Subject: Folding cargo quadcopter for our field depots

Hello,

We supply line crews and mountain huts that have no road. We need an electric heavy-lift quadcopter with folding arms. Across our depots we will take about 1,000 a year. We fly and repair them ourselves, so a bent arm or leg must be replaceable at the depot with hand tools, and screws and bearings should be standard sizes.

It must carry 9.4 kg and hover with that load for ten minutes. Parcels are up to 300 mm wide and 240 mm high. The machine should stand on its gear above the parcel, carry it tied on, or let it go on command in the air.

Please use our existing packs: hard-cased lithium, six cells, 22.2 V, 16 Ah, 65 x 76 x 190 mm, 1.95 kg, with a connector head standing 22 mm above one end; its socket, with two 8 mm poles and four data pins, faces the other end. They must change quickly.

Folded, it goes into a van rack bay 950 mm square and 650 mm high. Two people lift it, so keep it under 18 kg with batteries and no cargo. Unfolding, changing packs and making ready must need no tools, even with cold hands. In the van it must be electrically dead, and anyone must be able to see that it is.

It works outdoors all year, in dust and wet grass, and will be caught in showers. Expect hard landings on rough ground.

This is a middle-priced working machine: we won't pay for show, but a cheap part that grounds it costs us more. The maker you will work with is a plastics and light-metal shop. It can't make composite parts, and final assembly is by hand at benches.

Regards,
Fleet manager

The designer's answer:

## What 9.4 kg asks of the rotors

I budget 16.0 kg empty with batteries, so take-off is 25.4 kg and each rotor hovers at 62 N. For gusts and climbing I want nearly twice that: 12 kg, or 118 N, per rotor. This is the arm's load case.

The propeller is 792 mm across. Its disc is 0.49 m², so ideal hover power is 62 N x 7.2 m/s = 447 W. At an overall efficiency of 58 %, four rotors draw about 3.1 kW.

For hard landings I take 3 g.

## Main choices

| Question | Option | Result |
|---|---|---|
| Packs | One | 355 Wh at about 2.75 kW: 8 min to flat. Fails |
| | **Two** | 710 Wh at 3.1 kW: 14 min to flat |
| Connection | Parallel, 22 V | 140 A in hover: heavy leads and plugs |
| | **Series, 44.4 V** | 70 A |
| Propeller | 610 mm | 4.0 kW: 11 min to flat, almost no reserve |
| | **792 mm** | Ten minutes use 73 % of the charge |
| Arms | Rigid | Pods with their guards span 1,206 mm square. Bay is 950 |
| | Fold down | Lift puts 55 N m straight on the latch; the 520 mm outer arm needs taller gear |
| | **Fold sideways** | 840 mm square; lift has no moment about an upright pin |

Rotor axes lie 770 mm from the centre, which leaves 297 mm between neighbouring discs. The packs are 76 mm high and the fuselage has 59 mm between floor and deck, with four arm roots in it. So they go in a box below.

## An arm that folds but doesn't rattle

With no composites, the tubes are 6061-T6 with 1.5 mm walls: 40 mm inside the fold, 35 mm outside.

- Inner tube at the root clamp's edge: 118 N x 0.62 m = 73 N m; over 1,683 mm³, 44 MPa.
- Outer tube at the hinge: 46 N m over 1,268 mm³, 37 MPa.

The pin stands 307 mm out and 31 mm to the clockwise side. Each hinge half carries half of an M45 x 3 thread. A ribbed sleeve screws over both by hand, and its 20° mouth wedges their collars onto the tube to take out play. If the sleeve took all the bending, its thinnest section would see 48 N m / 3,860 mm³ = 12 MPa. The inner hinge's half ring, bare from 301 to 319 mm, would see 55 N m / 2,680 mm³ = 21 MPa without the fork's help. Notches, preload, fatigue and creep of moist nylon come on top, and must be worked out before release. An O-ring is to keep the sleeve from working loose; if it fails under vibration, a catch must be added.

A disc spring presses the fork with 660 N, so a folded arm stays put on a mild slope. The fold ends at 122°, when a heel on the outer half meets the fork's web.

## Arm roots and the shallow fuselage

Four M4 bolts per arm pass a cap and the fuselage floor. A 3 mm laminate deck, screwed to all four caps, closes the open tray. It and the floor are 62 mm apart, so 73 N m becomes a 1.2 kN push and pull. Two bosses per arm rise into the cap and lead that push into the floor.

## Rotor drive

| | Needed | Given |
|---|---|---|
| Hover torque | 615 W / 267 rad/s = 2.3 N m | 2.8 N m rated |
| Full-thrust torque | 2.3 x 12/6.35 = 4.3 N m | 5.5 N m peak |
| Speed | 3,500 rpm | 100 rpm/V x 44.4 V = 4,440 unloaded |
| Controller | about 45 A from the supply | 80 A |

Direct drive needs no gearbox. Torque grows with the stator's length: 18 mm is rated for 2.3 N m, which leaves nothing over, so I take 22 mm, for 2.3 x 22/18 = 2.8 N m. That costs 0.1 kg a motor. Stator and magnet ring are bought; we turn the base, bell and shaft around two 6901 bearings. Lift passes from the shaft's circlip through the inner rings to a lip in the base. The potted controller sits on the finned floor of the die-cast pod.

Blades pivot between two hub plates with PTFE washers, and fold along the arm into foam holders.

## Gear, box and cargo

Legs are 20 x 1.5 mm tube, leaning 20°. At 3 g each takes 187 N: 64 N sideways x 0.318 m = 20 N m at the battery plate's clamp, or 54 MPa. If one leg takes it all, 225 MPa with compression, against a yield of 240 MPa. That is too close on a guessed 3 g, so a thicker leg wall has to be worked out.

Packs slide through a rear door onto two blind-mate plugs. A window in the door, 50 x 56 mm, shows whether they are in: each dark pack fills half of it, close behind the pane, and with both out the cradle's bare metal shows. Tied cargo hangs from four eyes. Cargo to be dropped lies in a strap from one eye to the release, which brings it within 20 mm of the centre. The hook's seat is an arc about its pivot, so opening costs friction only: 92 N x 0.35 x 21 mm = 0.7 N m, against 1.5 N m rated.

## Pieces

At 1,000 machines, and 4,000 of most arm pieces, moulds and casting dies pay.

| Pieces | Material | Process and its demand |
|---|---|---|
| Fuselage, root caps, hinges, sleeves, leg fittings, blades | PA6-GF30 | Moulded with draft; close fits machined |
| Canopy, nose | ASA | Moulded |
| Tubes for arms, legs, skids, mast | 6061-T6 | Sawn; round holes only |
| Pod halves | A380 | Die-cast, tapped |
| Motor base, bell | 6061-T6 | Turned; bearing or shaft seat in one chucking |
| Shaft | Stainless 303 | Turned |
| Hub plates, spacer; battery plate | 6061-T6 | Laser, then drilled; spacer faced |
| Box, cradle, motor guards | 5052-H32 | Laser, bent |
| Deck | Phenolic laminate | Routed |
| Door window | Acrylic | Routed |
| Seals, skid caps | EPDM | Pressed |

Bought: motors' active parts, controllers, flight electronics, cameras, release, plugs, fasteners.

## Leads through a moving joint

A 12 AWG pair and a signal lead run inside each arm. They wind twice round its axis in the inner tube, which stores slack for the fold. Nylon sheaths cover the cross bolts. Each arm plugs into a central power board. An orange bridge plug on one rear leg is the main switch.

## Assembly and repair

Fuselage inserts and landing gear come first, then power board, arms with pods, battery box, nose, mast, deck and canopy. Packs and propellers follow, and the bridge plug goes in last. A leg slides out downward once its skid is off, its top bolt is out and its clamps are loose. Arm tubes are bonded to their hinge halves and are changed as pairs; the canopy and deck must come off to reach an arm's plug.

## Check against the brief

| Target | Verdict |
|---|---|
| 9.4 kg payload | 48 kg thrust for 25 kg by estimate; to be tested |
| Ten-minute hover | 14 min to flat by calculation, 13 at 26.2 kg, with the motors at up to 86 % of their rated torque; the packs' loss in winter is still to be reckoned; to be tested |
| Bay 950 x 950 x 650 mm | Met: 840 x 840 x 577 mm |
| Under 18 kg | 16.0 kg budget, perhaps 16.8 kg with all wiring; to be weighed |
| Parcel 300 x 240 mm | Room met: 358 mm between legs at that height, 275 mm under the hook. Not met for a parcel over 170 mm long, which hides the ground from radar and camera |
| Tied on or released | Met by design: 9.4 kg on a 20 kg release or four 40 kg eyes; release to be tested under load |
| Existing packs, quick change | Door met: two thumb screws. Packs not shown: 76 mm high in a 76.6 mm cradle, to be raised if they bind, with its plugs kept level with the packs' sockets; pull off the plugs to be tried |
| No tools in the field | Met: sleeves, mast, door and plug work by hand; small thumb screws and 15 turns on each sleeve, with cold hands, to be tested |
| Depot repair, standard parts | Met, with bonded arm pairs, motors and potted controllers as units; the upper motor bearing is a standard size but bonded in |
| Visibly dead | Met with the packs out: bridge plug out opens the only power circuit, but the packs' own leads stay live. So in the van the packs are out, which leaves no source, and the machine stands tail outward, where the window in the box door shows it |
| Showers, dust, wet grass | To be tested; the battery box is vented, and needs baffles if water reaches its plugs |
| Hard landing | 3 g on four legs by calculation, on one leg not shown; to be tested |
| Middle price | Not costed |

Weak spots, and what is done about them:

- With all wiring, take-off mass may reach 26.2 kg, and hover torque 2.4 N m. That is just over the rating of an 18 mm stator, and a burnt winding means a crash. The 22 mm stator is rated for 2.8 N m, so 86 % is used. Heat still decides the duty, and is to be tested.
- Full thrust draws 170 to 180 A, at the 180 A plugs' limit and above the 150 A fuse's rating, so it is for seconds only. As a blown fuse or a burnt winding means a crash, the flight controller allows more than 90 A for ten seconds in any minute, and otherwise holds the draw to 90 A. The fuse then heats as if at a steady 110 A. 90 A still lifts 30 kg, at 2.7 N m a motor, and the controller gives up lift before steering. Full thrust for ten seconds of every minute, with 90 A between, would heat the windings as if at about 3 N m, over their 2.8 N m rating. So the rest of such a minute must be held to about 75 A, barely hover, or the stator lengthened; then that is to be tested too.
- There is no stop button: the pilot stops the rotors with a covered switch on the transmitter before anyone reaches for the plug. If the link fails, the flight controller lands, stops them itself and keeps them stopped until the plug has been out. A parcel can fool the radar, so the machine counts as landed only when thrust is at its least and accelerometers and barometer show no movement.
- A parcel over 170 mm long reaches under the downward camera and radar, and can block them. The radar then takes it for the ground, so both must move clear. A place from which they see straight down past parcel, legs and skids, and a way there for their leads, have to be worked out.
- The nylon blades' strength isn't shown. Pull on the pivots, bending, flutter and fatigue at 3,500 rpm must be calculated, then tried in a spin test, both before release.

## Crashes and turning rotors

The sensor move isn't in the model that follows. No machine may be released without it, nor before its thrust limit and rotor stop are set and tried.

design.py (build123d, millimetres) builds the pieces and their assembly, and ends with product, the parts list, where each made piece names the folder of its shop programs. Its other words: bodies: what moves as one, the first standing still; joins: how the copies of a body hold; joints: a tree, each at 0 in the pose drawn; stops: copies that meet at the end of a range; cables: drawn only; order: each copy with the way it comes from, and how far; show: about six seconds of the product at work; carries: the load of its use; yearly: how many are made in a year; spec: the ratings, loads, sizes and flows of such a product; drives: what moves each axis; tools: tool points with their payload; balances: it walks, flies, swims or balances; tolerances: datums, sizes and fits that matter, by piece. Part 1 of 4:

FILE: design.py
import functools
import math

from build123d import *


# The nose points to -y. Heights in the fuselage and the arms count from the arm plane.
# Along an arm, x counts from the fuselage's centre, and +y is the anticlockwise side.
ARM_Z = 500
ARM_ANGLES = (-45, 45, 135, 225)  # front right, rear right, rear left, front left, for one who faces the nose
SPINS = (-1, 1, -1, 1)  # 1: anticlockwise, seen from above
MOTOR_X = 770
DRAFT, CORE_DRAFT, LEAD_IN = 1, 0.6, 0.6

# Holes for screws and heat-set inserts
M3_CLEAR, M4_CLEAR = 3.4, 4.5
M3_INSERT, M4_INSERT = 4, 5
BOLT_HOLE = 4.2  # M4 bolts that carry shear

# Hull
HULL_PLAN = ((53, -176), (133, -96), (121, 0), (133, 96), (95, 134))  # right half, at the rim
HULL_CORNER, HULL_EDGE = 8, 5
HULL_BOTTOM, HULL_RIM, HULL_LIP = -32, 29, 36
HULL_WALL, HULL_FLOOR, HULL_REBATE = 3.3, 3, 1.7
HULL_DRAFT = 1.2
FLOOR_Z = HULL_BOTTOM + HULL_FLOOR
ROOT_X = (HULL_PLAN[0][0] - HULL_PLAN[0][1]) / math.sqrt(2)  # the wall that an arm passes, at the rim
ROOT_HOLE = 43
SADDLE_X = (84, 117, 140)
CLAMP_Y, CLAMP_GAP = 26.5, 0.3  # root screws off the tube's axis; each half stops short of the axis
RIB, RIB_DRAFT, GRID_TOP = 2, 0.6, -19
BOSS_D = 9.5
BOSS_RISE, BOSS_PLAY = 5, (0.1, 0.4)  # the outer bosses rise into the root cap and lead the deck's push into the floor; their play along and across the arm
ROOT_NUT_Z, ROOT_FOOT_D = -22, 13.5  # the root bolts pass the floor, into locknuts in pockets of its underside
GROMMETS = ((88, 13), (73, -13), (-100, 0))  # plus lead, minus lead, signal leads
GROMMET_HOLE, GROMMET_PANEL, GROMMET_SEAT = 18, 1.5, 26
CANOPY_SCREWS = ((1, 0.3), (2, 0.7), (4, 0.25))  # side of the plan, and how far along it
CANOPY_SCREW_Z = 33
AERIAL_X, AERIAL_Z = 34, 0  # radio antennas in the tail wall
AERIAL_DROOP, AERIAL_SPLAY = 45, 30  # the whips point aft and apart, above the way of door and packs
TAIL_LAMP_Z, PLUG_HOLE = 8, 10  # the lamps' plugs pass their holes

# Canopy: y, then half width and height of the ridge, height of the crown, half width and height of the crease, height at the side
CANOPY_ROWS = (
    (-190, 49, 35, 36, 68, 31.5, 28),
    (-155, 59, 51, 52.5, 81, 39, 34),
    (-118, 67, 63, 65, 92, 44, 38),
    (-75, 73, 71, 73, 99, 49, 41),
    (-20, 79, 75, 77, 103, 52, 42),
    (38, 85, 70, 71, 107, 52, 43),
    (92, 91, 58, 58.5, 110, 48, 42),
    (146, 97, 41, 41.2, 113, 38, 36),
)
CANOPY_SIDE, CANOPY_WALL, CANOPY_PLAY = 142, 2, 0.2
RIDGE_BLEND, CANOPY_BLEND = 4, 3.5
SCOOP = ((133, -78, 46), (108, 0, 54), (133, 66, 47), (122, 0, 37))  # facets of the waist: front, top, rear and lowest corner
GASKET_CORD, GASKET_SQUEEZE = 1.5, 0.3
CANOPY_EDGE = HULL_RIM + GASKET_CORD * (1 - GASKET_SQUEEZE)

# Nose
NOSE_Y, NOSE_WALL = -182, 2
NOSE_FRONT = ((50, -28), (93, -26), (93, -3), (72, 13))  # right half of the chin
NOSE_DRAFT = 2
BEZEL_Z, BEZEL_W, BEZEL_H, BEZEL_Y = 22.5, 35, 27, -185
LENS_D, CAMERA_D = 12, 10
CAMERA_SCREW_X, CAMERA_Y = 11, -178
RECESS_W, RECESS_H, RECESS_Z, RECESS_DEPTH = 76, 26, -11, 2
WINDOW_W, WINDOW_H, WINDOW_LAP = 56, 22, 3
NOSE_SCREW_X = 33
GROOVE_X, GROOVE_W, GROOVE_DEPTH = (42.5, 47.5), 2, 0.6  # upright, to each side of the recess
LAMP_BOARD, LAMP_SEAT = (56, 22, 1.2), 2.8

# Arm tubes; the shop has no composite, so aluminium
INNER_D, OUTER_D, TUBE_WALL = 40, 35, 1.5
INNER_FROM, INNER_TO, OUTER_FROM, OUTER_TO = 76, 296, 312, 720
SOCKET_PLAY, TONGUE_PLAY = 0.1, 0.1
PEG_X, PEG_D = 126, 4  # clocks the inner tube
CAP_WALL, CAP_EAR, CAP_OVER, CAP_EDGE_Y = 3.2, 10, 7.5, CLAMP_Y + 7
CAP_BOSS_D, CAP_WELL_D, CAP_WEB, CAP_WEB_Z = 13.5, 8.2, 2.6, 20  # each bolt's head sits in a well, which a web ties to the crown
DECK_X, DECK_Z, DECK_T = (88, 112), 30, 3  # the deck ties the root caps together, and with the floor carries the arms' moments
DECK_PLAN = ((56, -116), (90, -82), (90, 82), (82, 90))
DECK_SLOT_X, DECK_SLOT_W, DECK_SLOT_L = 52, 18, 64
SEAL_D, SEAL_T, SEAL_GRIP = 50, 3.5, 1

# Arm fold
SOCKET_FROM, SOCKET_TO, SOCKET_D, SOCKET_FLATS = 245, 300, 46.5, 44
CROSS_BOLT_X, BOLT_SEAT_W = (257, 284), 10
BOLT_SHEATH_D, BOLT_SHEATH_L = 6, 36  # keeps the leads off each cross bolt
PIN_X, PIN_Y, PIN_D = 307, -31, 8
LUG_R, LUG_T, KNUCKLE_H = 9, 4.5, 28
BUSH_D, BUSH_FLANGE_D, BUSH_FLANGE, BUSH_L = 10, 15, 1, 7.5
FORK_Z = KNUCKLE_H / 2 + BUSH_FLANGE + 0.05
FOLD = 122  # a heel on the knuckle lands on the end of the fork's web, before the pod reaches the next arm
WEB_BACK, WEB_T, STOP_SLANT = PIN_X - 17.5, 5, 15  # the web's end is in line with the pin, and takes the heel's push edgewise
HEEL_ROOT_R, HEEL_R, HEEL_T, HEEL_SKIN, HEEL_FILLET = 11, 18.5, 5.5, 4, 4  # the slots leave a skin behind the heel's face
HINGE_DISC_FREE, HINGE_DISC_FITTED = 1, 0.78  # presses the fork on both bushes with 660 N: 1.5 N m of friction keeps a folded arm in place
THREAD_D, THREAD_PITCH, THREAD_CREST, THREAD_ROOT = 45, 3, 44.6, 41.3  # M45 x 3
THREAD_FROM, THREAD_TO, FLANK_PLAY = 323, 364, 0.13
SPLIT_GAP, CABLE_BORE = 0.3, 30
SHELL_FROM, RING_TO, RING_D, RING_LEAD_IN = 309, 377, 41, 1.2
DOWEL_X, DOWEL_D, DOWEL_L = 371, 4, 40  # level like the cross bolts, so that all leads and their plug pass under it
O_RING_CORD, O_RING_SQUEEZE = 2, 0.4  # its friction keeps the sleeve from working loose
SLEEVE_L, SLEEVE_D, SLEEVE_RIB_D, SLEEVE_RIBS, SLEEVE_SHOULDER = 63, 50.5, 53.5, 18, 3
SLEEVE_THREAD_L, SLEEVE_RELIEF, SLEEVE_MINOR = 42, 6, 41.75
SLEEVE_HOME = RING_TO + O_RING_CORD + SLEEVE_SHOULDER - SLEEVE_L
SLEEVE_TIGHT = SLEEVE_HOME - O_RING_SQUEEZE
CONE_D, CONE_ANGLE, COLLAR_D = 46.8, 20, 46.4  # the sleeve's flared mouth finds the thread, and at last wedges the collars of both halves onto the tube
COLLAR_FROM, COLLAR_RAMP = 316.5, 1.5
SLEEVE_AT = (417, 378, 366, 435)

# Motor pod, about the rotor's axis
POD_R, POD_TOP, POD_WALL, POD_PLATE, POD_DRAFT = 46, 9, 2.5, 4, 2
POD_CLAMP_FROM, POD_CLAMP_TO, POD_CLAMP_D = -95, -47, 41.5
POD_CLAMP_X, POD_CLAMP_Y, POD_CLAMP_GAP = (-87, -60), 24.5, 0.5
POD_SCREW_Y, GATE_W = 39, 10
POD_PEG_X, POD_PEG_D = -73, 5  # in a hole of the tube: it sets the rotor's axis upright and keeps the pod on
POD_HEEL_X = -6  # the housing bears on the mount only from here outward, so that the clamp is free to close
DRAIN_Y, DRAIN_D = 6, 4  # through the housing's floor and the guard's foot
TUB_RIM, TUB_FLOOR = (-52, 41, 29, 13), (-25, 39, 27.5, 10)  # from x, to x, half width, corner
TUB_Z, TUB_FLANGE, TUB_EDGE = -38, 4, 4
FINS, FIN_PITCH, FIN_H = 5, 10, 3
GUARD_W, GUARD_T, GUARD_X, GUARD_TOP, GUARD_BAR = 52, 3, 55, 44, 6
GUARD_SCREW_X, GUARD_SCREW_Y, GUARD_FOOT = 31, 17, 24
BUFFER_W, BUFFER_H, BUFFER_PLAY = 4, 7, 0.2  # two ribs on the mount take a knock on the guard

# Motor 8122
BASE_D, BASE_T, BASE_PILOT, BASE_PILOT_L, BASE_STEP_D = 70, 6, 30, 1.5, 36
BASE_SCREW_R, PHASE_HOLE_X, PHASE_HOLE_D = 25, 27, 12
PHASE_R, POWER_D = 2.8, 4  # three 12 AWG leads about the middle of their seal
STATOR_D, STATOR_BORE, STATOR_Z, STATOR_H, STATOR_SLOTS = 81, 32, 18.5, 22, 36
MAGNETS, MAGNET_T, AIR_GAP, ROTOR_D, ROTOR_BORE, ROTOR_Z = 42, 2, 0.5, 90, 86, 17
BEARING_BORE, BEARING_D, BEARING_W = 12, 24, 6  # 6901
BEARING_Z, RING_SHOULDER_D = (8, 37.2), 15.5  # the lower bearing floats, the upper one is bonded
PILOT_DEPTH, SHAFT_ROOM = 1.7, 19.5
BASE_TOP, BASE_LIP_D = 44.4, 21
BELL_Z, BELL_STEP, BELL_TOP, BELL_BOSS_D, BELL_BOSS_Z = 45, 47, 48.5, 32, 53
BELL_VENTS, BELL_VENT_R, BELL_VENT_W, BELL_VENT_ARC = 6, 29, 16, 18
SHAFT_END, SHAFT_HEAD_D, SHAFT_HEAD_H, SHAFT_PRESS = 4.5, 15, 2, 0.04
CIRCLIP_Z = BEARING_Z[0] - 1.5  # DIN 471 12 x 1, under a shim

# Propeller, 31 x 12 inch: about 12 kg of thrust at full speed
HUB_PILOT, HUB_SCREW_R = 10, 11.5  # four M4 on a 23 mm circle
HUB_T, HUB_W, HUB_GAP, PIVOT_R, PIVOT_D = 3, 32, 8, 28, 6
ROOT_W, ROOT_T, ROOT_L, WASHER_T = 22, 6, 15, 1
NECK_X, NECK_W, BLEND_X = 26, 10, 70  # the root runs out inside a full, thick neck, which blends into the aerofoil
BLADE_Z = BELL_BOSS_Z + HUB_T + HUB_GAP / 2
BLADE_FOLD, BLADE_STOP_Y = 92.5, 14
# From the pivot: x, chord, leading edge, thickness, pitch angle
BLADE_ROWS = (
    (13, 20, 10, 5.4, 0),
    (NECK_X, 29, 14, 5.9, 0),
    (42, 36, 16.5, 5.6, 9),
    (62, 46, 20, 5.3, 18),
    (96, 59, 26, 5, 20),
    (135, 60, 27, 4.6, 16.5),
    (178, 55, 25, 4.2, 13.5),
    (222, 48, 22, 3.7, 11),
    (265, 41, 20, 3.1, 9.5),
    (305, 33, 16, 2.5, 8.5),
    (341, 22, 10, 2, 7.5),
    (368, 7, 1, 1.4, 7),
)
TRAILING_EDGE, CAMBER, BLADE_BORE = 0.9, 0.05, PIVOT_D + 0.1
HOLDER_X, HOLDER_T, HOLDER_W, HOLDER_TOP, HOLDER_BOTTOM, HOLDER_FOOT = 512, 22, 92, 77, -33, 54
HOLDER_DIP, HOLDER_SLOT, HOLDER_MOUTH, HOLDER_EDGE = 5, 9, 27, 2
HOLDER_SIDES = (1, 1, -1, 1)  # the way that its jaws point

# Landing gear; along a leg, s counts from the skid's axis
LEG_D, LEG_WALL, LEG_LEAN, LEG_Y = 20, 1.5, 20, 62
TRACK, SKID_L, SKID_CAP_D, SKID_CAP_L = 544, 436, 28, 34
SKID_Z = SKID_CAP_D / 2
LEAN = math.radians(LEG_LEAN)
HULL_S = (ARM_Z + HULL_BOTTOM - SKID_Z) / math.cos(LEAN)
LEG_TOP_X = TRACK / 2 - HULL_S * math.sin(LEAN)
FITTING_D, LEG_FROM, LEG_SHORT, LEG_SOCKET_L, LEG_FLANGE_T = 27, 13, 9, 46, 4.5
LEG_SCREWS = ((-2, -21), (-2, 21), (-23, 0))  # from the leg's axis, in the hull's floor
LEG_BOLT_S = (34, HULL_S - 33)
TEE_H, TEE_L, TEE_BOLT_Y = 46, 48, 17
RING_WALL, EAR_T, SLIT = 3.5, 4, 1.6
PINCH_R = LEG_D / 2 + RING_WALL + 5.5
PAD_T, PAD_W, PAD_L, PAD_SCREW = 4.5, 21, 36, 28
GUSSET_T, GUSSET_PITCH = 2.6, 9.4  # the plate's nut is trapped between two gussets
PLUG_S, PLUG_AT, PLUG_W, PLUG_T = 352, (-19, -36), 32, 16  # QS8, its width fore and aft
MAIN_PITCH = 16  # of the poles in all main plugs
TIE_S = 160

# Battery box
PLATE_Z, PLATE_T, PLATE_W, PLATE_L = 315, 3, 200, 262
PLATE_TOP = PLATE_Z + PLATE_T
CLAMP_S = (PLATE_TOP - SKID_Z) / math.cos(LEAN)
TAB_SCREW_X = TRACK / 2 - CLAMP_S * math.sin(LEAN) - PAD_SCREW
TAB_ROOT, TAB_TIP = 58, 16
BOX_W, BOX_H, BOX_L, BOX_T, BOX_BEND = 178, 120, 234, 1.5, 1.5
BOX_FLANGE, BOX_LEDGE = 14, 14
HOOD_SCREW_X, HOOD_SCREW_Y, CRADLE_SCREW_Y = 80.5, 104, 45
LEDGE_Y, LEDGE_SCREW_X, EYE_X = 125, (62, 72), 83
PORT_X, PORT_Z = 40, 82
LEAD_Z = 104  # the battery leads leave by the right wall and the roof, through grommets that pass their lugs
SIDE_PORT, ROOF_PORT = (LEG_Y + PLUG_AT[1] + MAIN_PITCH / 2, LEAD_Z), GROMMETS[1]
FUSE, FUSE_AT = (60, 22, 20), (38, SIDE_PORT[0])  # under the roof, in the plus lead
DOOR_LEDGE_W, DOOR_SCREW_X, DOOR_VENTS = 130, 50, (37, 50, 63, 76)  # the vents lie to each side of the window
PLATE_VENTS = (6, 4)
# The packs slide into a cradle, onto its two plugs and against its front stop
PACK, PACK_X, PACK_Y, PACK_HEAD = (65, 190, 76), 32.75, 13, (40, 26, 22)  # six cells, 16 Ah; the head carries the socket
CRADLE_W, CRADLE_H, CRADLE_L, CRADLE_FOOT_X = 132, 76.6, 158, 85.5  # inside
PACK_STOP_W, PACK_STOP_Z = 110, 30
DOCK, DOCK_NOSE, DOCK_GAP = (34, 17, 22), (30, 14, 12), 0.5  # a plug's body and nose: width, height, length
DOCK_EAR_X, DOCK_EAR_T, STUD_Y = 23, 3, 70
PAD_SIZE, PAD_Z = (120, 16, 10), 16  # squeezed by a quarter
RADAR_AT, DOWN_CAMERA_AT, RELEASE_AT = (-4, -103), (54, -103), (-55, -103)
UNDER_W, UNDER_SCREW = 34, 12  # their depth, and half the pitch of each one's two screws

# Antenna mast, on the rear left arm
MAST_X, MAST_CLAMP_W, MAST_CLAMP_D, MAST_EAR_Z = 210, 14, 47, 27.5
MAST_PIVOT_Y, MAST_LUG_T, MAST_STOP = 35, 5, 5
FOOT_W, FOOT_T, FOOT_L = 15, 15, 30
MAST_D, MAST_FROM, MAST_TO = 12, 8, 68  # from the pivot
MAST_WASHER_T, DISC_FREE, DISC_FITTED = 0.8, 0.6, 0.45  # two disc springs between two washers press the foot on its lug
PUCK_D, PUCK_H, PUCK_NECK = 62, 15, 9

# Power board, on the ribs' crossings
BOARD_W, BOARD_T, BOARD_Z = 104, 2, -14
BOARD_SCREW_R = CLAMP_Y * math.sqrt(2)
ARM_SOCKET_X, XT60_PITCH = 37, 7.2  # the pins of each XT60, across its arm
TERMINAL_AT, TERMINAL_W, TERMINAL_H = (17, GROMMETS[0][1]), 13, 11
TERMINAL_PINS, TERMINAL_PITCH, TERMINAL_HOLE = 5, 2.54, 1.5
AUX_AT, XT30_PITCH = (0, -22), 5

UP = (Align.CENTER, Align.CENTER, Align.MIN)
DOWN = (Align.CENTER, Align.CENTER, Align.MAX)
SIDES = (-1, 1)


def tan(degrees):
    return math.tan(math.radians(degrees))


def polar(r, degrees, about=(0, 0)):
    return about[0] + r * math.cos(math.radians(degrees)), about[1] + r * math.sin(math.radians(degrees))


def both_sides(half):
    """A right half of an outline, closed by its mirror image."""
    return [*half, *[(-x, y) for x, y in reversed(half)]]


def post(d, z0, z1, draft=DRAFT, mode=Mode.ADD):
    """A round boss or cored hole, d across at z0, that narrows toward z1."""
    small = d / 2 - abs(z1 - z0) * tan(draft)
    with Locations((0, 0, min(z0, z1))):
        if not draft:
            return Cylinder(d / 2, abs(z1 - z0), align=UP, mode=mode)
        return Cone(*((d / 2, small) if z1 > z0 else (small, d / 2)), abs(z1 - z0), align=UP, mode=mode)


def barrel(d, x0, x1, mode=Mode.ADD):
    """A cylinder along x."""
    with Locations(Plane.YZ.offset(x0)):
        return Cylinder(d / 2, x1 - x0, align=UP, mode=mode)


def mouth(d, lead=LEAD_IN):
    """The lead-in of a bore that opens toward +z at z = 0."""
    return Cone(d / 2 - 1, d / 2 + lead, lead + 1, align=DOWN, mode=Mode.SUBTRACT)


def turned(*points):
    """A solid turned about z from (radius, z) points."""
    with BuildPart() as part:
        with BuildSketch(Plane.XZ):
            Polygon(*points, align=None)
        revolve(axis=Axis.Z)
    return part.part


def rounded(points, radius, plane=Plane.XY):
    with BuildSketch(plane) as sketch:
        Polygon(*points, align=None)
        if radius:
            fillet(sketch.vertices(), radius)
    return sketch.sketch


def drawn_both_ways(outline, height, draft=DRAFT):
    """A prism that narrows both ways from z = 0."""
    with BuildPart() as prism:
        for way in SIDES:
            extrude(outline, height, dir=(0, 0, way), taper=draft)
    return prism.part


# ---- Fuselage


def hull_section(inset, z, draft_from=HULL_RIM):
    """The fuselage's outline at z. The hull narrows downward from its rim, the lip and canopy upward."""
    inset += abs(z - draft_from) * tan(HULL_DRAFT)
    with BuildSketch(Plane.XY.offset(z)) as section:
        Polygon(*both_sides(HULL_PLAN), align=None)
        offset(amount=-inset, kind=Kind.INTERSECTION)
        fillet(section.vertices(), HULL_CORNER - inset / 2)
    return section.sketch


@functools.cache
def hull_body(inset, z0, z1, draft_from=HULL_RIM):
    with BuildPart() as body:
        loft([hull_section(inset, z, draft_from) for z in (z0, z1)], ruled=True)
    return body.part


@functools.cache
def hull_room():
    """The hollow of the hull, up past its lip."""
    with BuildPart() as room:
        add(hull_body(HULL_WALL - 0.2, FLOOR_Z, HULL_LIP + 3, HULL_LIP + 3))
        fillet(room.edges().group_by(Axis.Z)[0], HULL_EDGE - HULL_FLOOR)
    return room.part


def on_wall(side, along, z, inset=0, mirrored=False):
    """A place on a side of the plan; its z axis points out of the wall, square to its draft."""
    plan = both_sides(HULL_PLAN)
    a, b = (Vector(-x if mirrored else x, y) for x, y in (plan[side], plan[(side + 1) % len(plan)]))
    out = (b - a).normalized().cross(Vector(0, 0, -1 if mirrored else 1))
    at = a + (b - a) * along - out * (inset + abs(z - HULL_RIM) * tan(HULL_DRAFT)) + Vector(0, 0, z)
    return Plane(at, x_dir=Vector(0, 0, 1).cross(out), z_dir=out + Vector(0, 0, math.copysign(tan(HULL_DRAFT), z - HULL_RIM))).location


def on_end_wall(side, x, z):
    """The same on the tail (side 4) or the front (side 9), by x."""
    start = both_sides(HULL_PLAN)[side][0]
    return on_wall(side, (start - x) / (2 * start), z)


def canopy_screws(inset):
    return [on_wall(side, along, CANOPY_SCREW_Z, inset, mirrored) for side, along in CANOPY_SCREWS for mirrored in (False, True)]


ARM_TURNS = [Rot(0, 0, angle) for angle in ARM_ANGLES]
ROOT_SCREWS = [Pos(x, side * CLAMP_Y) for x in (SADDLE_X[0], SADDLE_X[-1]) for side in SIDES]
ROOT_PILOTS = ROOT_SCREWS[2:]
BOARD_SCREWS = [Pos(*polar(BOARD_SCREW_R, 90 * k)) for k in range(4)]
LEG_FLOOR_SCREWS = [Pos(side * (LEG_TOP_X + x), end * LEG_Y + y) for side in SIDES for end in SIDES for x, y in LEG_SCREWS]
FRONT_WALL_Y = HULL_PLAN[0][1] + (HULL_RIM - RECESS_Z) * tan(HULL_DRAFT)
NOSE_SCREWS = [Plane.XZ.offset(-FRONT_WALL_Y).location * Pos(side * NOSE_SCREW_X, RECESS_Z) for side in SIDES]
AERIALS = [on_end_wall(4, side * AERIAL_X, AERIAL_Z) for side in SIDES]
TAIL_LAMP = on_end_wall(4, 0, TAIL_LAMP_Z)
LAMP_LEAD = on_end_wall(9, 0, RECESS_Z)
CAMERA_WALL_Y = HULL_PLAN[0][1] + (HULL_RIM - BEZEL_Z) * tan(HULL_DRAFT)
CAMERA_PORT = Plane.XZ.offset(-CAMERA_WALL_Y).location * Pos(0, BEZEL_Z)  # under the rim, so that the gasket runs unbroken
# place (z out of the wall), diameter, depth
HULL_WALL_HOLES = [*[(at, M3_INSERT, 7) for at in canopy_screws(HULL_REBATE) + NOSE_SCREWS], *[(at, 6.5, 5) for at in AERIALS], (TAIL_LAMP, PLUG_HOLE, 5), (LAMP_LEAD, PLUG_HOLE, 5),
                   (CAMERA_PORT, CAMERA_D + 0.5, 8), *[(CAMERA_PORT * Pos(side * CAMERA_SCREW_X, 0), 5, 1.5) for side in SIDES]]


def rib(x0, x1, y0, y1, top):
    """A rib that stands on the hull's floor and thickens toward it."""
    with BuildPart() as part:
        extrude(rounded([(x0, y0), (x1, y0), (x1, y1), (x0, y1)], 0, Plane.XY.offset(top)), top - FLOOR_Z + 1, dir=(0, 0, -1), taper=-RIB_DRAFT)
    return part.part


def arm_bed():
    """Saddles, side ribs and screw bosses that carry one inner tube."""
    with BuildPart() as bed:
        for x in SADDLE_X:
            add(rib(x - RIB / 2 - 0.3, x + RIB / 2 + 0.3, -CLAMP_Y, CLAMP_Y, -CLAMP_GAP - 1))
        barrel(INNER_D, INNER_FROM, ROOT_X, Mode.SUBTRACT)
        for side in SIDES:
            add(rib(SADDLE_X[0], ROOT_X, side * CLAMP_Y - RIB / 2, side * CLAMP_Y + RIB / 2, -CLAMP_GAP - 1))
            add(rib(0, SADDLE_X[0], side * CLAMP_Y - RIB / 2, side * CLAMP_Y + RIB / 2, GRID_TOP))
        with Locations(*ROOT_SCREWS):
            post(BOSS_D, -CLAMP_GAP, FLOOR_Z - 1, -RIB_DRAFT)
            post(ROOT_FOOT_D, ROOT_NUT_Z + HULL_FLOOR, FLOOR_Z - 1, -RIB_DRAFT)
        with Locations(*ROOT_PILOTS):
            post(BOSS_D, -CLAMP_GAP, BOSS_RISE - CLAMP_GAP, RIB_DRAFT)
        chamfer(bed.edges().group_by(Axis.Z)[-1], LEAD_IN)
    return bed.part


def root_bolt_room():
    """The bolt's hole, and the tapered pocket in which its nut sticks."""
    with BuildPart() as room:
        post(M4_CLEAR + 0.4, BOSS_RISE - CLAMP_GAP, ROOT_NUT_Z, CORE_DRAFT)
        with BuildSketch(Plane.XY.offset(ROOT_NUT_Z)):
            RegularPolygon(LOCK_NUTS[4][0] / 2, 6, major_radius=False)
        extrude(amount=HULL_BOTTOM - ROOT_NUT_Z, taper=-CORE_DRAFT)
    return room.part


@functools.cache
def hull_moulding():
    with BuildPart() as frame:
        with Locations(*ARM_TURNS):
            add(arm_bed())
        with Locations(*BOARD_SCREWS):
            post(7.5, BOARD_Z, FLOOR_Z - 1, -RIB_DRAFT)
            post(M3_INSERT, BOARD_Z, BOARD_Z - 7, 0, Mode.SUBTRACT)
            post(M3_INSERT, BOARD_Z - 7, FLOOR_Z - 1, RIB_DRAFT, Mode.SUBTRACT)
        for at in canopy_screws(HULL_REBATE) + NOSE_SCREWS:  # pads behind the inserts in the walls
            with Locations(Pos(at.position.X, at.position.Y) * Rot(0, 0, math.degrees(math.atan2(at.z_axis.direction.Y, at.z_axis.direction.X)))):
                add(rib(-4.4, 0, -4, 4, min(at.position.Z + 4, HULL_LIP + 1)))
        add(hull_body(HULL_REBATE + 0.7, FLOOR_Z - 0.5, HULL_LIP, HULL_LIP), mode=Mode.INTERSECT)
    with BuildPart() as hull:
        add(hull_body(0, HULL_BOTTOM, HULL_RIM))
        fillet(hull.edges().group_by(Axis.Z)[0], HULL_EDGE)
        add(hull_body(HULL_REBATE, HULL_RIM, HULL_LIP))
        add(hull_room(), mode=Mode.SUBTRACT)
        add(frame.part)
        with Locations(*ARM_TURNS):
            barrel(ROOT_HOLE, ROOT_X - 7, ROOT_X + 2, Mode.SUBTRACT)
            with Locations(*ROOT_SCREWS):
                add(root_bolt_room(), mode=Mode.SUBTRACT)
        with Locations(*GROMMETS):
            post(GROMMET_HOLE, FLOOR_Z, HULL_BOTTOM, 0, Mode.SUBTRACT)
            post(GROMMET_SEAT, FLOOR_Z, HULL_BOTTOM + GROMMET_PANEL, 10, Mode.SUBTRACT)
        with Locations(*LEG_FLOOR_SCREWS):
            post(M4_CLEAR, FLOOR_Z, HULL_BOTTOM, 0, Mode.SUBTRACT)
    return hull.part


def make_hull():
    with BuildPart() as hull:
        add(hull_moulding())
        for at, d, depth in HULL_WALL_HOLES:
            with Locations(at):
                post(d, 1, -depth, 0, Mode.SUBTRACT)
    return hull.part


def roof(sunk):
    """All that lies under the canopy's top, or under its inside. Poles to each side of ridge and crease give them their blends."""
    sections = []
    for k, (y, ridge_x, ridge_z, crown, crease_x, crease_z, side_z) in enumerate(CANOPY_ROWS):
        before, after = CANOPY_ROWS[max(k - 1, 0)], CANOPY_ROWS[min(k + 1, len(CANOPY_ROWS) - 1)]
        drop = sunk * math.hypot(1, (after[3] - before[3]) / (after[0] - before[0]))
        top, side = Vector(ridge_x / 3, crown - drop), Vector(CANOPY_SIDE, side_z - drop)
        ridge, crease = Vector(ridge_x - 0.3 * sunk, ridge_z - drop), Vector(crease_x - 0.4 * sunk, crease_z - 1.1 * drop)
        half = [top]
        for a, corner, b in ((top, ridge, crease), (ridge, crease, side)):
            half += [corner + (a - corner).normalized() * RIDGE_BLEND, corner, corner + (b - corner).normalized() * RIDGE_BLEND]
        poles = both_sides([(p.X, p.Y) for p in reversed([*half, side])])
        with BuildSketch(Plane.XZ.offset(-y)) as section:
            with BuildLine():
                BSpline(poles, [0] * 3 + list(range(len(poles) - 2)) + [len(poles) - 3] * 3, 3)
                Polyline(poles[-1], (-CANOPY_SIDE, 0), (CANOPY_SIDE, 0), poles[0])
            make_face()
        sections.append(section.sketch)
    with BuildPart() as top:
        loft(sections)
    return top.part


def scoop(sunk):
    """The wedge that cuts two facets into the right shoulder."""
    front, top, rear, low = (Vector(p) for p in SCOOP)
    with BuildPart() as wedge:
        with Locations((CANOPY_SIDE - 15, 0, HULL_LIP + 10)):
            Box(60, 220, 50)
        for corner in (front, rear):
            normal = (top - low).cross(corner - low).normalized()
            normal *= math.copysign(1, normal.Z)
            split(bisect_by=Plane(low - normal * sunk, z_dir=normal), keep=Keep.TOP)
    return wedge.part


@functools.cache
def canopy_body(sunk):
    with BuildPart() as body:
        add(hull_body(HULL_REBATE - CANOPY_PLAY - CANOPY_WALL + sunk, CANOPY_EDGE - sunk / 2, CANOPY_ROWS[4][3] + 5))
        add(roof(sunk), mode=Mode.INTERSECT)
        fillet(body.faces().sort_by(Axis.Z)[-1].edges(), CANOPY_BLEND - sunk)
        add([scoop(sunk), mirror(scoop(sunk), Plane.YZ, mode=Mode.PRIVATE)], mode=Mode.SUBTRACT)
    return body.part


def bezel_body(grown, y0, y1):
    """The oval round the camera, from y0 back to y1."""
    sections = []
    for y in (y0, y1):
        wider = grown + (y - BEZEL_Y) * tan(NOSE_DRAFT)
        with BuildSketch(Plane.XZ.offset(-y)) as oval:
            with Locations((0, BEZEL_Z)):
                Ellipse(BEZEL_W / 2 + wider, BEZEL_H / 2 + wider)
        sections.append(oval.sketch)
    with BuildPart() as body:
        loft(sections, ruled=True)
    return body.part


@functools.cache
def canopy_moulding():
    with BuildPart() as canopy:
        add(canopy_body(0))
        add(canopy_body(CANOPY_WALL), mode=Mode.SUBTRACT)
    return canopy.part


CANOPY_SEATS = canopy_screws(HULL_REBATE - CANOPY_PLAY - CANOPY_WALL)


def make_canopy():
    with BuildPart() as canopy:
        add(canopy_moulding())
        with Locations(*CANOPY_SEATS):
            post(M3_CLEAR, 1, -CANOPY_WALL - 1, 0, Mode.SUBTRACT)
    return canopy.part


def make_canopy_gasket():
    with BuildPart() as gasket:
        path = hull_section(HULL_REBATE / 2, HULL_RIM).face().outer_wire().moved(Pos(0, 0, (CANOPY_EDGE - HULL_RIM) / 2))
        with BuildSketch(Plane(path @ 0, z_dir=path % 0)):
            Circle(GASKET_CORD / 2)
        sweep(path=path)
    return gasket.part


def chin_body(sunk):
    with BuildPart() as chin:
        front = Plane.XZ.offset(-NOSE_Y + 1)
        with BuildSketch(front) as outline:
            Polygon(*both_sides(NOSE_FRONT), align=None)
            offset(amount=-sunk - 1, kind=Kind.INTERSECTION)
        extrude(outline.sketch, -60, taper=-NOSE_DRAFT)
        wing = NOSE_FRONT[1][0] + 20
        corner = HULL_PLAN[0][0] - 0.4 * sunk
        extrude(rounded(both_sides([(corner, NOSE_Y + sunk), (wing, NOSE_Y + sunk + wing - corner)]), 3, Plane.XY.offset(HULL_BOTTOM - 5)), 70, mode=Mode.INTERSECT)
    return chin.part


def recess_body(grown, y):
    with BuildPart() as recess:
        with BuildSketch(Plane.XZ.offset(-y)):
            with Locations((0, RECESS_Z)):
                RectangleRounded(RECESS_W + 2 * grown, RECESS_H + 2 * grown, 2 + grown)
        extrude(amount=8, taper=-NOSE_DRAFT)
    return recess.part


@functools.cache
def nose_room():
    """The hollow behind the chin and the bezel, with the bosses that stand in it."""
    with BuildPart() as room:
        add(chin_body(NOSE_WALL))
        add(recess_body(NOSE_WALL - 0.5, NOSE_Y + RECESS_DEPTH + LAMP_SEAT), mode=Mode.SUBTRACT)
        add(bezel_body(-NOSE_WALL, BEZEL_Y + NOSE_WALL, HULL_PLAN[0][1] + 6))
        with Locations(*NOSE_SCREWS):
            post(7, FRONT_WALL_Y - NOSE_Y - RECESS_DEPTH, -2, DRAFT, Mode.SUBTRACT)
        with Locations(*CAMERA_SCREWS):
            post(5, BEZEL_Y + 1 - CAMERA_Y, 0, DRAFT, Mode.SUBTRACT)
    return room.part


CAMERA_SCREWS = [Plane((side * CAMERA_SCREW_X, CAMERA_Y, BEZEL_Z), z_dir=(0, 1, 0)).location for side in SIDES]
NOSE_TOP = HULL_LIP + 10


def canopy_room(grown=0):
    """What the canopy's front edge takes from the back of the bezel."""
    with BuildPart() as room:
        with Locations((0, HULL_PLAN[0][1] + HULL_REBATE - CANOPY_WALL - 2 * CANOPY_PLAY - grown, HULL_RIM + 0.5 - grown)):
            Box(2 * BEZEL_W, 10, BEZEL_H, align=(Align.CENTER, Align.MIN, Align.MIN))
    return room.part


def make_nose():
    with BuildPart() as nose:
        add(chin_body(0))
        add(bezel_body(0, BEZEL_Y, HULL_PLAN[0][1] + 3))
        fillet(nose.faces().sort_by(Axis.Y)[0].edges(), 1.5)
        add(recess_body(0, NOSE_Y + RECESS_DEPTH), mode=Mode.SUBTRACT)
        add([nose_room(), canopy_room()], mode=Mode.SUBTRACT)
        add(hull_body(-(NOSE_TOP - HULL_RIM) * tan(HULL_DRAFT) - 0.02, HULL_BOTTOM - 10, NOSE_TOP, NOSE_TOP), mode=Mode.SUBTRACT)
        with BuildSketch(Plane.XZ.offset(-NOSE_Y - RECESS_DEPTH)):
            with Locations((0, RECESS_Z)):
                RectangleRounded(WINDOW_W - 2 * WINDOW_LAP, WINDOW_H - 2 * WINDOW_LAP, 1.5)
        extrude(amount=-LAMP_SEAT, mode=Mode.SUBTRACT)
        with BuildSketch(Plane.XZ.offset(-NOSE_Y)):
            with Locations(*[(side * x, RECESS_Z) for side in SIDES for x in GROOVE_X]):
                SlotOverall(RECESS_H, GROOVE_W, rotation=90)
        extrude(amount=-GROOVE_DEPTH, mode=Mode.SUBTRACT)
        with Locations(Plane.XZ.offset(-BEZEL_Y).location * Pos(0, BEZEL_Z)):
            post(LENS_D + 0.4, 0, -NOSE_WALL, 0, Mode.SUBTRACT)
        with Locations(*NOSE_SCREWS):
            post(M3_CLEAR, 8, -1, 0, Mode.SUBTRACT)
        with Locations(*CAMERA_SCREWS):
            post(1.8, 0, -5.6, 0, Mode.SUBTRACT)
    return nose.part


def make_lamp_window():
    with BuildPart() as window:
        with BuildSketch():
            RectangleRounded(WINDOW_W, WINDOW_H, 1.5)
        extrude(amount=RECESS_DEPTH)
    return window.part


def make_lamp_board():
    with BuildPart() as board:
        Box(*LAMP_BOARD, align=UP)
    return board.part


BOARD_PLAN = [polar(BOARD_W / 2 / math.cos(math.pi / 8), 22.5 + 45 * k) for k in range(8)]


def make_power_board():
    with BuildPart() as board:
        extrude(rounded(BOARD_PLAN, 0), BOARD_T)
        with Locations(*BOARD_SCREWS):
            Hole(1.6)
        with Locations(*[(TERMINAL_AT[0], side * TERMINAL_AT[1]) for side in SIDES]):
            with GridLocations(TERMINAL_PITCH, TERMINAL_PITCH, TERMINAL_PINS, TERMINAL_PINS):
                Hole(TERMINAL_HOLE / 2)
        with Locations(*[turn * Pos(ARM_SOCKET_X, side * XT60_PITCH / 2) for turn in ARM_TURNS for side in SIDES]):
            Hole(1.35)
        with Locations(AUX_AT), GridLocations(XT30_PITCH, 1, 2, 1):
            Hole(0.9)
    return board.part


DECK_POSTS = [Pos(x, 0) for x in DECK_X]
DECK_SCREWS = [turn * at for turn in ARM_TURNS for at in DECK_POSTS]


def make_deck():
    with BuildPart() as deck:
        with BuildSketch():
            add(rounded(both_sides(DECK_PLAN), 8))
            with Locations(*[(side * DECK_SLOT_X, 0) for side in SIDES]):
                SlotOverall(DECK_SLOT_L, DECK_SLOT_W, rotation=90, mode=Mode.SUBTRACT)
        extrude(amount=DECK_T)
        with Locations(*DECK_SCREWS):
            Hole(M4_CLEAR / 2)
    return deck.part


def make_root_cap():
    x0, x1, top = SADDLE_X[0] - CAP_OVER, SADDLE_X[-1] + CAP_OVER, INNER_D / 2 + CAP_WALL
    with BuildPart() as cap:
        barrel(2 * top, x0, x1)
        extrude(rounded([(x0, -CAP_EDGE_Y), (x1, -CAP_EDGE_Y), (x1, CAP_EDGE_Y), (x0, CAP_EDGE_Y)], 5, Plane.XY.offset(CLAMP_GAP)), 4, taper=DRAFT)
        with Locations(*ROOT_SCREWS):
            post(CAP_BOSS_D, CLAMP_GAP, CAP_WEB_Z)
        with BuildSketch(Plane.XY.offset(CAP_WEB_Z)):
            with Locations(*[(x, 0) for x in (SADDLE_X[0], SADDLE_X[-1])]):
                Rectangle(CAP_WEB, 2 * CLAMP_Y)
        extrude(amount=CLAMP_GAP - CAP_WEB_Z, taper=-RIB_DRAFT)
        with Locations(*DECK_POSTS):
            post(BOSS_D + 0.5, DECK_Z, top - 2, -DRAFT)
        with BuildSketch(Plane.XY.offset(top - 1)):
            with Locations((sum(DECK_X) / 2, 0)):
                Rectangle(DECK_X[1] - DECK_X[0], RIB + 1)
        extrude(amount=DECK_Z - top, taper=DRAFT)
        extrude(rounded([(x0, -40), (x1, -40), (x1, 40), (x0, 40)], 0, Plane.XY.offset(CLAMP_GAP)), 40, taper=DRAFT, mode=Mode.INTERSECT)
        barrel(INNER_D, x0, x1, Mode.SUBTRACT)
        with Locations((PEG_X, 0)):
            post(PEG_D, top - 1, INNER_D / 2 - 2.5)
        with Locations(*ROOT_SCREWS):
            post(M4_CLEAR, CLAMP_GAP + CAP_EAR, 0, 0, Mode.SUBTRACT)
            post(CAP_WELL_D, CAP_WEB_Z, CLAMP_GAP + CAP_EAR - 1, DRAFT, Mode.SUBTRACT)
        with BuildSketch(Plane.XY.offset(CLAMP_GAP)):
            with Locations(*ROOT_SCREWS):
                SlotOverall(BOSS_D + BOSS_PLAY[1], BOSS_D + BOSS_PLAY[0], rotation=90)
        extrude(amount=BOSS_RISE, taper=RIB_DRAFT, mode=Mode.SUBTRACT)
        with Locations(*DECK_POSTS):
            post(M4_INSERT, DECK_Z, DECK_Z - 8.5, 0, Mode.SUBTRACT)
    return cap.part


def make_root_seal():
    bore = (INNER_D - SEAL_GRIP) / 2
    with BuildPart() as seal:
        add(turned((bore, -4), (ROOT_HOLE / 2, -4), (ROOT_HOLE / 2, 0), (SEAL_D / 2, 0), (SEAL_D / 2, SEAL_T), (bore, SEAL_T)))
        fillet(seal.edges().group_by(Axis.Z)[-1].sort_by(SortBy.RADIUS)[-1], 2)
    return seal.part


# ---- Arms


def tube(d, wall, length):
    with BuildPart() as part:
        with BuildSketch():
            Circle(d / 2)
            Circle(d / 2 - wall, mode=Mode.SUBTRACT)
        extrude(amount=length)
    return part.part


CROSS_BOLTS = [Plane.XZ.location * Pos(x, 0) for x in CROSS_BOLT_X]
DOWEL = Plane.XZ.location * Pos(DOWEL_X, 0)


def make_inner_tube():
    with BuildPart() as part:
        barrel(INNER_D, INNER_FROM, INNER_TO)
        barrel(INNER_D - 2 * TUBE_WALL, INNER_FROM, INNER_TO, Mode.SUBTRACT)
        with Locations(*CROSS_BOLTS):
            Hole(BOLT_HOLE / 2)
        with Locations((PEG_X, 0)):
            post(PEG_D + 0.2, INNER_D, 0, 0, Mode.SUBTRACT)
    return part.part


def make_outer_tube():
    with BuildPart() as part:
        barrel(OUTER_D, OUTER_FROM, OUTER_TO)
        barrel(OUTER_D - 2 * TUBE_WALL, OUTER_FROM, OUTER_TO, Mode.SUBTRACT)
        with Locations(DOWEL):
            Hole(DOWEL_D / 2)
        with Locations((MOTOR_X + POD_PEG_X, 0)):
            post(POD_PEG_D + 0.1, OUTER_D, 0, 0, Mode.SUBTRACT)
    return part.part


def half_thread(side):
    """One side's share of the M45 x 3 thread, right-handed, along x."""
    depth, sunk = (THREAD_CREST - THREAD_ROOT) / 2, 0.2
    crest = THREAD_PITCH / 16 + (THREAD_D - THREAD_CREST) / 2 * tan(30) - FLANK_PLAY
    foot = crest + (depth + sunk) * tan(30)
    with BuildPart() as ridge:
        path = Edge.make_helix(THREAD_PITCH, THREAD_PITCH * 200 / 360, THREAD_ROOT / 2)
        with BuildSketch(Plane.XZ):
            Polygon((THREAD_ROOT / 2 - sunk, -foot), (THREAD_CREST / 2, -crest), (THREAD_CREST / 2, crest), (THREAD_ROOT / 2 - sunk, foot), align=None)
        sweep(path=path, is_frenet=True)
    start = -100 if side > 0 else 80
    first = THREAD_FROM + 1.4 + (side < 0) * THREAD_PITCH / 2
    turns = int((THREAD_TO - first - 3.2) / THREAD_PITCH) + 1
    return [Plane.YZ.offset(first + k * THREAD_PITCH).location * Rot(0, 0, start) * ridge.part for k in range(turns)]


def cone_depth(d):
    """How far inside the sleeve's mouth its cone has the diameter d."""
    return (CONE_D - d) / 2 / tan(CONE_ANGLE)


def thread_core(x0, x1, lead_in):
    """The round that both halves are cut from: a plain length, the collar with its cone, and the core of the thread."""
    crest, collar, core = THREAD_CREST / 2, COLLAR_D / 2, THREAD_ROOT / 2
    cone_from, cone_to = (SLEEVE_TIGHT + cone_depth(d) for d in (COLLAR_D, THREAD_CREST))
    with BuildPart() as body:
        with Locations(Plane.YZ):
            add(turned((0, x0), (crest, x0), (crest, COLLAR_FROM), (collar, COLLAR_FROM + COLLAR_RAMP), (collar, cone_from), (crest, cone_to), (core, THREAD_FROM), (core, x1 - lead_in), (core - lead_in, x1), (0, x1)))
    return body.part


WEB_X, FORK_Y, FORK_ROOT_Y = WEB_BACK + WEB_T, PIN_Y - LUG_R - 0.5, -11
HEEL_ANGLE = FOLD + STOP_SLANT - 180
KNUCKLE_SLOTS, KNUCKLE_SLOT, KNUCKLE_PITCH = 5, 1.8, 4.6  # the ribs between them carry an unlocked arm
SOCKET_MOUTH, RING_MOUTH = Plane.YZ.offset(SOCKET_FROM).location * Rot(180, 0, 0), Plane.YZ.offset(RING_TO).location


def drafted_end(x0, x1):
    """All between two faces across the arm, which lean inward from the parting."""
    return drawn_both_ways(rounded([(x0, -50), (x1, -50), (x1, 50), (x0, 50)], 0), 30)


def fork_gap(x1):
    """Between the fork's lugs; it widens toward the arm's tip."""
    stop = [(x, PIN_Y - (PIN_X - x) * tan(STOP_SLANT)) for x in (WEB_BACK - 1, WEB_X)]
    with BuildPart() as gap:
        extrude(rounded([(WEB_BACK - 1, FORK_Y - 2), *stop, (WEB_X, FORK_ROOT_Y + 3), (x1, FORK_ROOT_Y + 3), (x1, FORK_Y - 2)], 0), 2 * FORK_Z, both=True)
        extrude(rounded(both_sides([(FORK_Z + (x - PIN_X) * tan(CORE_DRAFT), x) for x in (SOCKET_FROM, x1)]), 0, Plane.ZX), 50, both=True, mode=Mode.INTERSECT)
    return gap.part


@functools.cache
def inner_hinge_body():
    r = SOCKET_D / 2
    with BuildPart() as tongue:
        add(thread_core(SOCKET_TO - 1, THREAD_TO, LEAD_IN))
        add(half_thread(1))
        split(bisect_by=Plane.XZ.offset(-SPLIT_GAP), keep=Keep.BOTTOM)
    with BuildSketch() as lug:
        Polygon((WEB_BACK, FORK_ROOT_Y), (WEB_BACK, FORK_Y + 3), (WEB_BACK + 3, FORK_Y), (PIN_X, FORK_Y), polar(LUG_R, 45, (PIN_X, PIN_Y)), (SOCKET_TO + 1, FORK_ROOT_Y), align=None)
        with Locations((PIN_X, PIN_Y)):
            Circle(LUG_R + 0.5)
    with BuildPart() as fork:
        add(drawn_both_ways(lug.sketch, FORK_Z + LUG_T))
        add(fork_gap(THREAD_FROM), mode=Mode.SUBTRACT)
    with BuildPart() as hinge:
        with Locations(Plane.YZ):
            add(turned((0, SOCKET_FROM), (r - 1, SOCKET_FROM), (r, SOCKET_FROM + 1), (r, SOCKET_TO - 10), (r - 0.2, SOCKET_TO + 1), (0, SOCKET_TO + 1)))
        add(drafted_end(0, SOCKET_TO + 0.4), mode=Mode.INTERSECT)
        with BuildSketch() as seats:
            with Locations(*[(x, side * (SOCKET_FLATS / 2 + 2)) for x in CROSS_BOLT_X for side in SIDES]):
                Rectangle(BOLT_SEAT_W, 4)
        for seat in seats.faces():
            add(drawn_both_ways(seat, 10, -CORE_DRAFT), mode=Mode.SUBTRACT)
        add([tongue.part, fork.part])
        with Locations(Plane.YZ):
            post(CABLE_BORE + 1.5, SOCKET_TO + 1, INNER_TO - 1, 8, Mode.SUBTRACT)
        with Locations(SOCKET_MOUTH):
            mouth(INNER_D + SOCKET_PLAY)
    return hinge.part


def make_inner_hinge():
    with BuildPart() as hinge:
        add(inner_hinge_body())
        barrel(INNER_D + SOCKET_PLAY, SOCKET_FROM, INNER_TO, Mode.SUBTRACT)
        barrel(OUTER_D + TONGUE_PLAY, SOCKET_TO, THREAD_TO, Mode.SUBTRACT)
        with Locations(*CROSS_BOLTS):
            Hole(BOLT_HOLE / 2)
        with Locations((PIN_X, PIN_Y)):
            Hole(PIN_D / 2)
    return hinge.part


def knuckle_slots(x1, count=KNUCKLE_SLOTS, height=KNUCKLE_SLOT):
    """They core the knuckle, and are open toward the arm's tip."""
    boss = PIN_X + LUG_R - 1
    skin = [polar(r, HEEL_ANGLE, polar(HEEL_SKIN, HEEL_ANGLE + 90, (PIN_X, PIN_Y))) for r in (LUG_R - 1, HEEL_R + 1)]
    outline = [(x1, 0), (boss - 5, 0), (boss - 5, PIN_Y + 6.5), (boss, PIN_Y + 1.5), *skin, (x1, skin[1][1])]
    blade = both_sides([(height / 2 + (x - boss) * tan(CORE_DRAFT), x) for x in (PIN_X, x1)])
    with BuildPart() as slots:
        for k in range(count):
            extrude(rounded(blade, 0, Plane.ZX.shift_origin((0, 0, (k - (count - 1) / 2) * KNUCKLE_PITCH))), 50, both=True)
        extrude(rounded(outline, 0), KNUCKLE_H, both=True, mode=Mode.INTERSECT)
        barrel(THREAD_CREST + 0.4, PIN_X, x1, Mode.SUBTRACT)
    return slots.part


@functools.cache
def outer_hinge_body():
    pin = (PIN_X, PIN_Y)
    root, tip = (polar(r, HEEL_ANGLE, pin) for r in (HEEL_ROOT_R, HEEL_R))
    with BuildPart() as shell:
        add(thread_core(SHELL_FROM, THREAD_TO + 2, LEAD_IN))
        add(half_thread(-1))
        split(bisect_by=Plane.XZ.offset(SPLIT_GAP), keep=Keep.TOP)
        add(drafted_end(SHELL_FROM + 0.01, THREAD_TO + 10), mode=Mode.INTERSECT)
    with BuildSketch() as outline:
        Polygon(polar(LUG_R - 1, -80, pin), root, tip, polar(HEEL_T, HEEL_ANGLE + 90, tip), (SLEEVE_HOME - 1, PIN_Y + 3), (SLEEVE_HOME - 1, -10),
                (SHELL_FROM + 0.5, -10), (SHELL_FROM + 0.5, -15), polar(LUG_R - 1, 130, pin), align=None)
        fillet(outline.vertices().sort_by_distance(root)[0], HEEL_FILLET)
    with BuildPart() as knuckle:
        add(drawn_both_ways(outline.sketch, KNUCKLE_H / 2))
        with Locations(pin):
            for side in SIDES:
                post(2 * LUG_R - 1, 0, side * KNUCKLE_H / 2)
    with BuildPart() as hinge:
        barrel(RING_D, THREAD_TO, RING_TO)
        chamfer(hinge.edges().group_by(Axis.X)[-1], RING_LEAD_IN)
        add(drafted_end(THREAD_TO + 0.5, RING_TO + 10), mode=Mode.INTERSECT)
        add([shell.part, knuckle.part])
        add(knuckle_slots(PIN_X + HEEL_R), mode=Mode.SUBTRACT)
        barrel(CABLE_BORE, SHELL_FROM - 5, OUTER_FROM, Mode.SUBTRACT)
        with Locations(RING_MOUTH):
            mouth(OUTER_D + SOCKET_PLAY)
    return hinge.part

def make_outer_hinge():
    with BuildPart() as hinge:
        add(outer_hinge_body())
        barrel(OUTER_D + SOCKET_PLAY, OUTER_FROM, RING_TO, Mode.SUBTRACT)
        with Locations((PIN_X, PIN_Y)):
            Hole(BUSH_D / 2)
        with Locations(DOWEL):
            Hole(DOWEL_D / 2)
    return hinge.part


PIN_GRIP = 2 * (FORK_Z + LUG_T)
PIN_HEAD_D, PIN_HEAD_H, PIN_L, PIN_KEY, PIN_KEY_DEPTH = 13, 5.5, 40, 4, 3.3  # ISO 7379 8 x 40
PIN_THREAD, PIN_THREAD_L, PIN_NECK_D, PIN_NECK_L, PIN_WASHER_T = 6, 11, 4.6, 2.6, 1.6
PIN_TIP = -PIN_L - PIN_THREAD_L
HINGE_DISC_Z = PIN_GRIP / 2 + PIN_WASHER_T


def make_hinge_pin():
    """Its head bears on z = 0."""
    head, r, neck, m = (d / 2 for d in (PIN_HEAD_D, PIN_D - 0.02, PIN_NECK_D, PIN_THREAD))
    with BuildPart() as pin:
        add(turned((0, PIN_TIP), (m - 0.6, PIN_TIP), (m, PIN_TIP + 0.6), (m, -PIN_L - PIN_NECK_L), (neck, -PIN_L - PIN_NECK_L), (neck, -PIN_L), (r - 0.3, -PIN_L), (r, 0.3 - PIN_L), (r, 0),
                   (head, 0), (head, PIN_HEAD_H - 0.5), (head - 0.5, PIN_HEAD_H), (0, PIN_HEAD_H)))
        add(key_socket(PIN_KEY, PIN_HEAD_H, PIN_KEY_DEPTH), mode=Mode.SUBTRACT)
    return pin.part


@functools.cache
def sleeve_body():
    """The ribbed outside, with its mouth at z = 0."""
    with BuildPart() as ribs:
        with BuildSketch():
            with PolarLocations(SLEEVE_RIB_D / 2 - 2, SLEEVE_RIBS):
                Circle(2)
        extrude(amount=SLEEVE_L - 7, taper=CORE_DRAFT)
    with BuildPart() as sleeve:
        post(SLEEVE_D + 0.5, 0, SLEEVE_L, CORE_DRAFT)
        chamfer(sleeve.edges().group_by(Axis.Z)[-1], 3)
        add(ribs.part)
        post(OUTER_D + 0.6, SLEEVE_L, 0, 0, Mode.SUBTRACT)
    return sleeve.part


def make_lock_sleeve():
    r, relief, floor = THREAD_D / 2, SLEEVE_THREAD_L + SLEEVE_RELIEF, SLEEVE_L - SLEEVE_SHOULDER
    with BuildPart() as sleeve:
        add(sleeve_body())
        add(turned((0, 0), (CONE_D / 2, 0), (r, cone_depth(THREAD_D)), (r, SLEEVE_THREAD_L), (r + 0.25, SLEEVE_THREAD_L), (r + 0.25, relief), (SLEEVE_MINOR / 2, relief), (SLEEVE_MINOR / 2, floor), (0, floor)), mode=Mode.SUBTRACT)
    return sleeve.part


# ---- Motor pods

POD_CLAMP_SCREWS = [Pos(x, side * POD_CLAMP_Y) for x in POD_CLAMP_X for side in SIDES]
POD_SCREWS = [Pos(0, side * POD_SCREW_Y) for side in SIDES]
MOTOR_SCREWS = [Pos(*polar(BASE_SCREW_R, 45 + 90 * k)) for k in range(4)]
GUARD_SCREWS = [Pos(GUARD_SCREW_X, side * GUARD_SCREW_Y) for side in SIDES]
DRAINS = [Pos(GUARD_SCREW_X, side * DRAIN_Y) for side in SIDES]
PHASE_HOLE = Pos(PHASE_HOLE_X, 0)
POD_EAR, POD_LOWER_EAR = 9, 5
TROUGH_TO = -36  # the lower saddle runs on into the tub's sloping wall


def pod_saddle(side, ear, x1=POD_CLAMP_TO):
    """Half of the split clamp, above (1) or below (-1) the tube, before the tube's room is cut."""
    x0, wide = POD_CLAMP_FROM, POD_CLAMP_Y + 5.5
    with BuildPart() as saddle:
        barrel(POD_CLAMP_D, x0, x1)
        extrude(rounded([(x0, -wide), (x1, -wide), (x1, wide), (x0, wide)], 0), 30, dir=(0, 0, side), taper=POD_DRAFT, mode=Mode.INTERSECT)
        extrude(rounded([(x0 + 1, -wide), (-POD_R + 14, -wide), (-POD_R + 14, wide), (x0 + 1, wide)], 6), 3.5, dir=(0, 0, side), taper=POD_DRAFT)
        with Locations(*POD_CLAMP_SCREWS):
            post(9.6, 0, side * ear, POD_DRAFT)
    return saddle.part


def gate_pad(side):
    """The flat on the rim where the casting is cut from its runner."""
    with BuildPart() as pad:
        with Locations((0, POD_R, side * 1.5)):
            Box(GATE_W, 2, 3, align=(Align.CENTER, Align.MAX, Align.CENTER))
    return pad.part


def clamp_gap(x1):
    with BuildPart() as gap:
        with Locations((POD_CLAMP_FROM - 1, 0)):
            Box(x1 - POD_CLAMP_FROM + 1, 2 * POD_R + 2, 2 * POD_CLAMP_GAP, align=(Align.MIN, Align.CENTER, Align.CENTER))
    return gap.part


@functools.cache
def motor_mount_casting():
    ceiling = POD_TOP - POD_PLATE
    with BuildPart() as room:
        post(2 * (POD_R - POD_WALL), 0, ceiling, 2 * POD_DRAFT)
        extrude(rounded([(-POD_R - 6, -13), (-POD_R + 8, -13), (-POD_R + 8, 13), (-POD_R - 6, 13)], 0), ceiling - 0.5, taper=2 * POD_DRAFT)
        with Locations(*POD_SCREWS):
            post(10, ceiling, 0, POD_DRAFT, Mode.SUBTRACT)
    with BuildPart() as seat:
        barrel(OUTER_D, POD_CLAMP_FROM - 1, OUTER_TO - MOTOR_X + 1)
        extrude(rounded([(POD_CLAMP_FROM - 9, -30), (OUTER_TO - MOTOR_X + 0.6, -30), (OUTER_TO - MOTOR_X + 0.6, 30), (POD_CLAMP_FROM - 9, 30)], 0), 30, taper=POD_DRAFT, mode=Mode.INTERSECT)
    with BuildPart() as mount:
        post(2 * POD_R, 0, POD_TOP, POD_DRAFT)
        fillet(mount.edges().group_by(Axis.Z)[-1], 2)
        extrude(rounded([(POD_CLAMP_TO - 1, -15.5), (-POD_R + 8, -15.5), (-POD_R + 8, 15.5), (POD_CLAMP_TO - 1, 15.5)], 0), POD_TOP - 2, taper=POD_DRAFT)
        add([pod_saddle(1, POD_EAR), gate_pad(1)])
        with BuildSketch():
            with Locations(*[(GUARD_X - GUARD_T / 2 - BUFFER_PLAY, side * (GUARD_W - GUARD_BAR) / 2) for side in SIDES]):
                Rectangle(20, BUFFER_W, align=(Align.MAX, Align.CENTER))
        extrude(amount=BUFFER_H, taper=DRAFT)
        add([room.part, seat.part, clamp_gap(OUTER_TO - MOTOR_X)], mode=Mode.SUBTRACT)
        with Locations((POD_PEG_X, 0)):
            post(POD_PEG_D, OUTER_D / 2 + 0.5, OUTER_D / 2 - TUBE_WALL - 1, POD_DRAFT)
        post(BASE_PILOT + 0.4, POD_TOP, POD_TOP - PILOT_DEPTH, POD_DRAFT, Mode.SUBTRACT)
        post(SHAFT_ROOM + 0.3, ceiling, POD_TOP, POD_DRAFT, Mode.SUBTRACT)
        with Locations(PHASE_HOLE):
            post(PHASE_HOLE_D, ceiling, POD_TOP, POD_DRAFT, Mode.SUBTRACT)
    return mount.part


def make_motor_mount():
    with BuildPart() as mount:
        add(motor_mount_casting())
        with Locations(*MOTOR_SCREWS):
            Hole(M4_CLEAR / 2)
        with Locations(*POD_CLAMP_SCREWS, *POD_SCREWS):
            Hole(2)  # M4
    return mount.part


def tub_body(sunk):
    """The wall toward the tube slopes, so that its inside is set back further at the rim than at the floor."""
    sections = []
    for (x0, x1, half, corner), z, set_back in ((TUB_RIM, 0, 1.25), (TUB_FLOOR, TUB_Z + sunk, 0.55)):
        x0, x1, half = x0 + set_back * sunk, x1 - sunk, half - sunk
        sections.append(rounded([(x0, -half), (x1, -half), (x1, half), (x0, half)], corner - sunk, Plane.XY.offset(z)))
    with BuildPart() as tub:
        loft(sections, ruled=True)
        fillet(tub.edges().group_by(Axis.Z)[0], TUB_EDGE - sunk)
    return tub.part
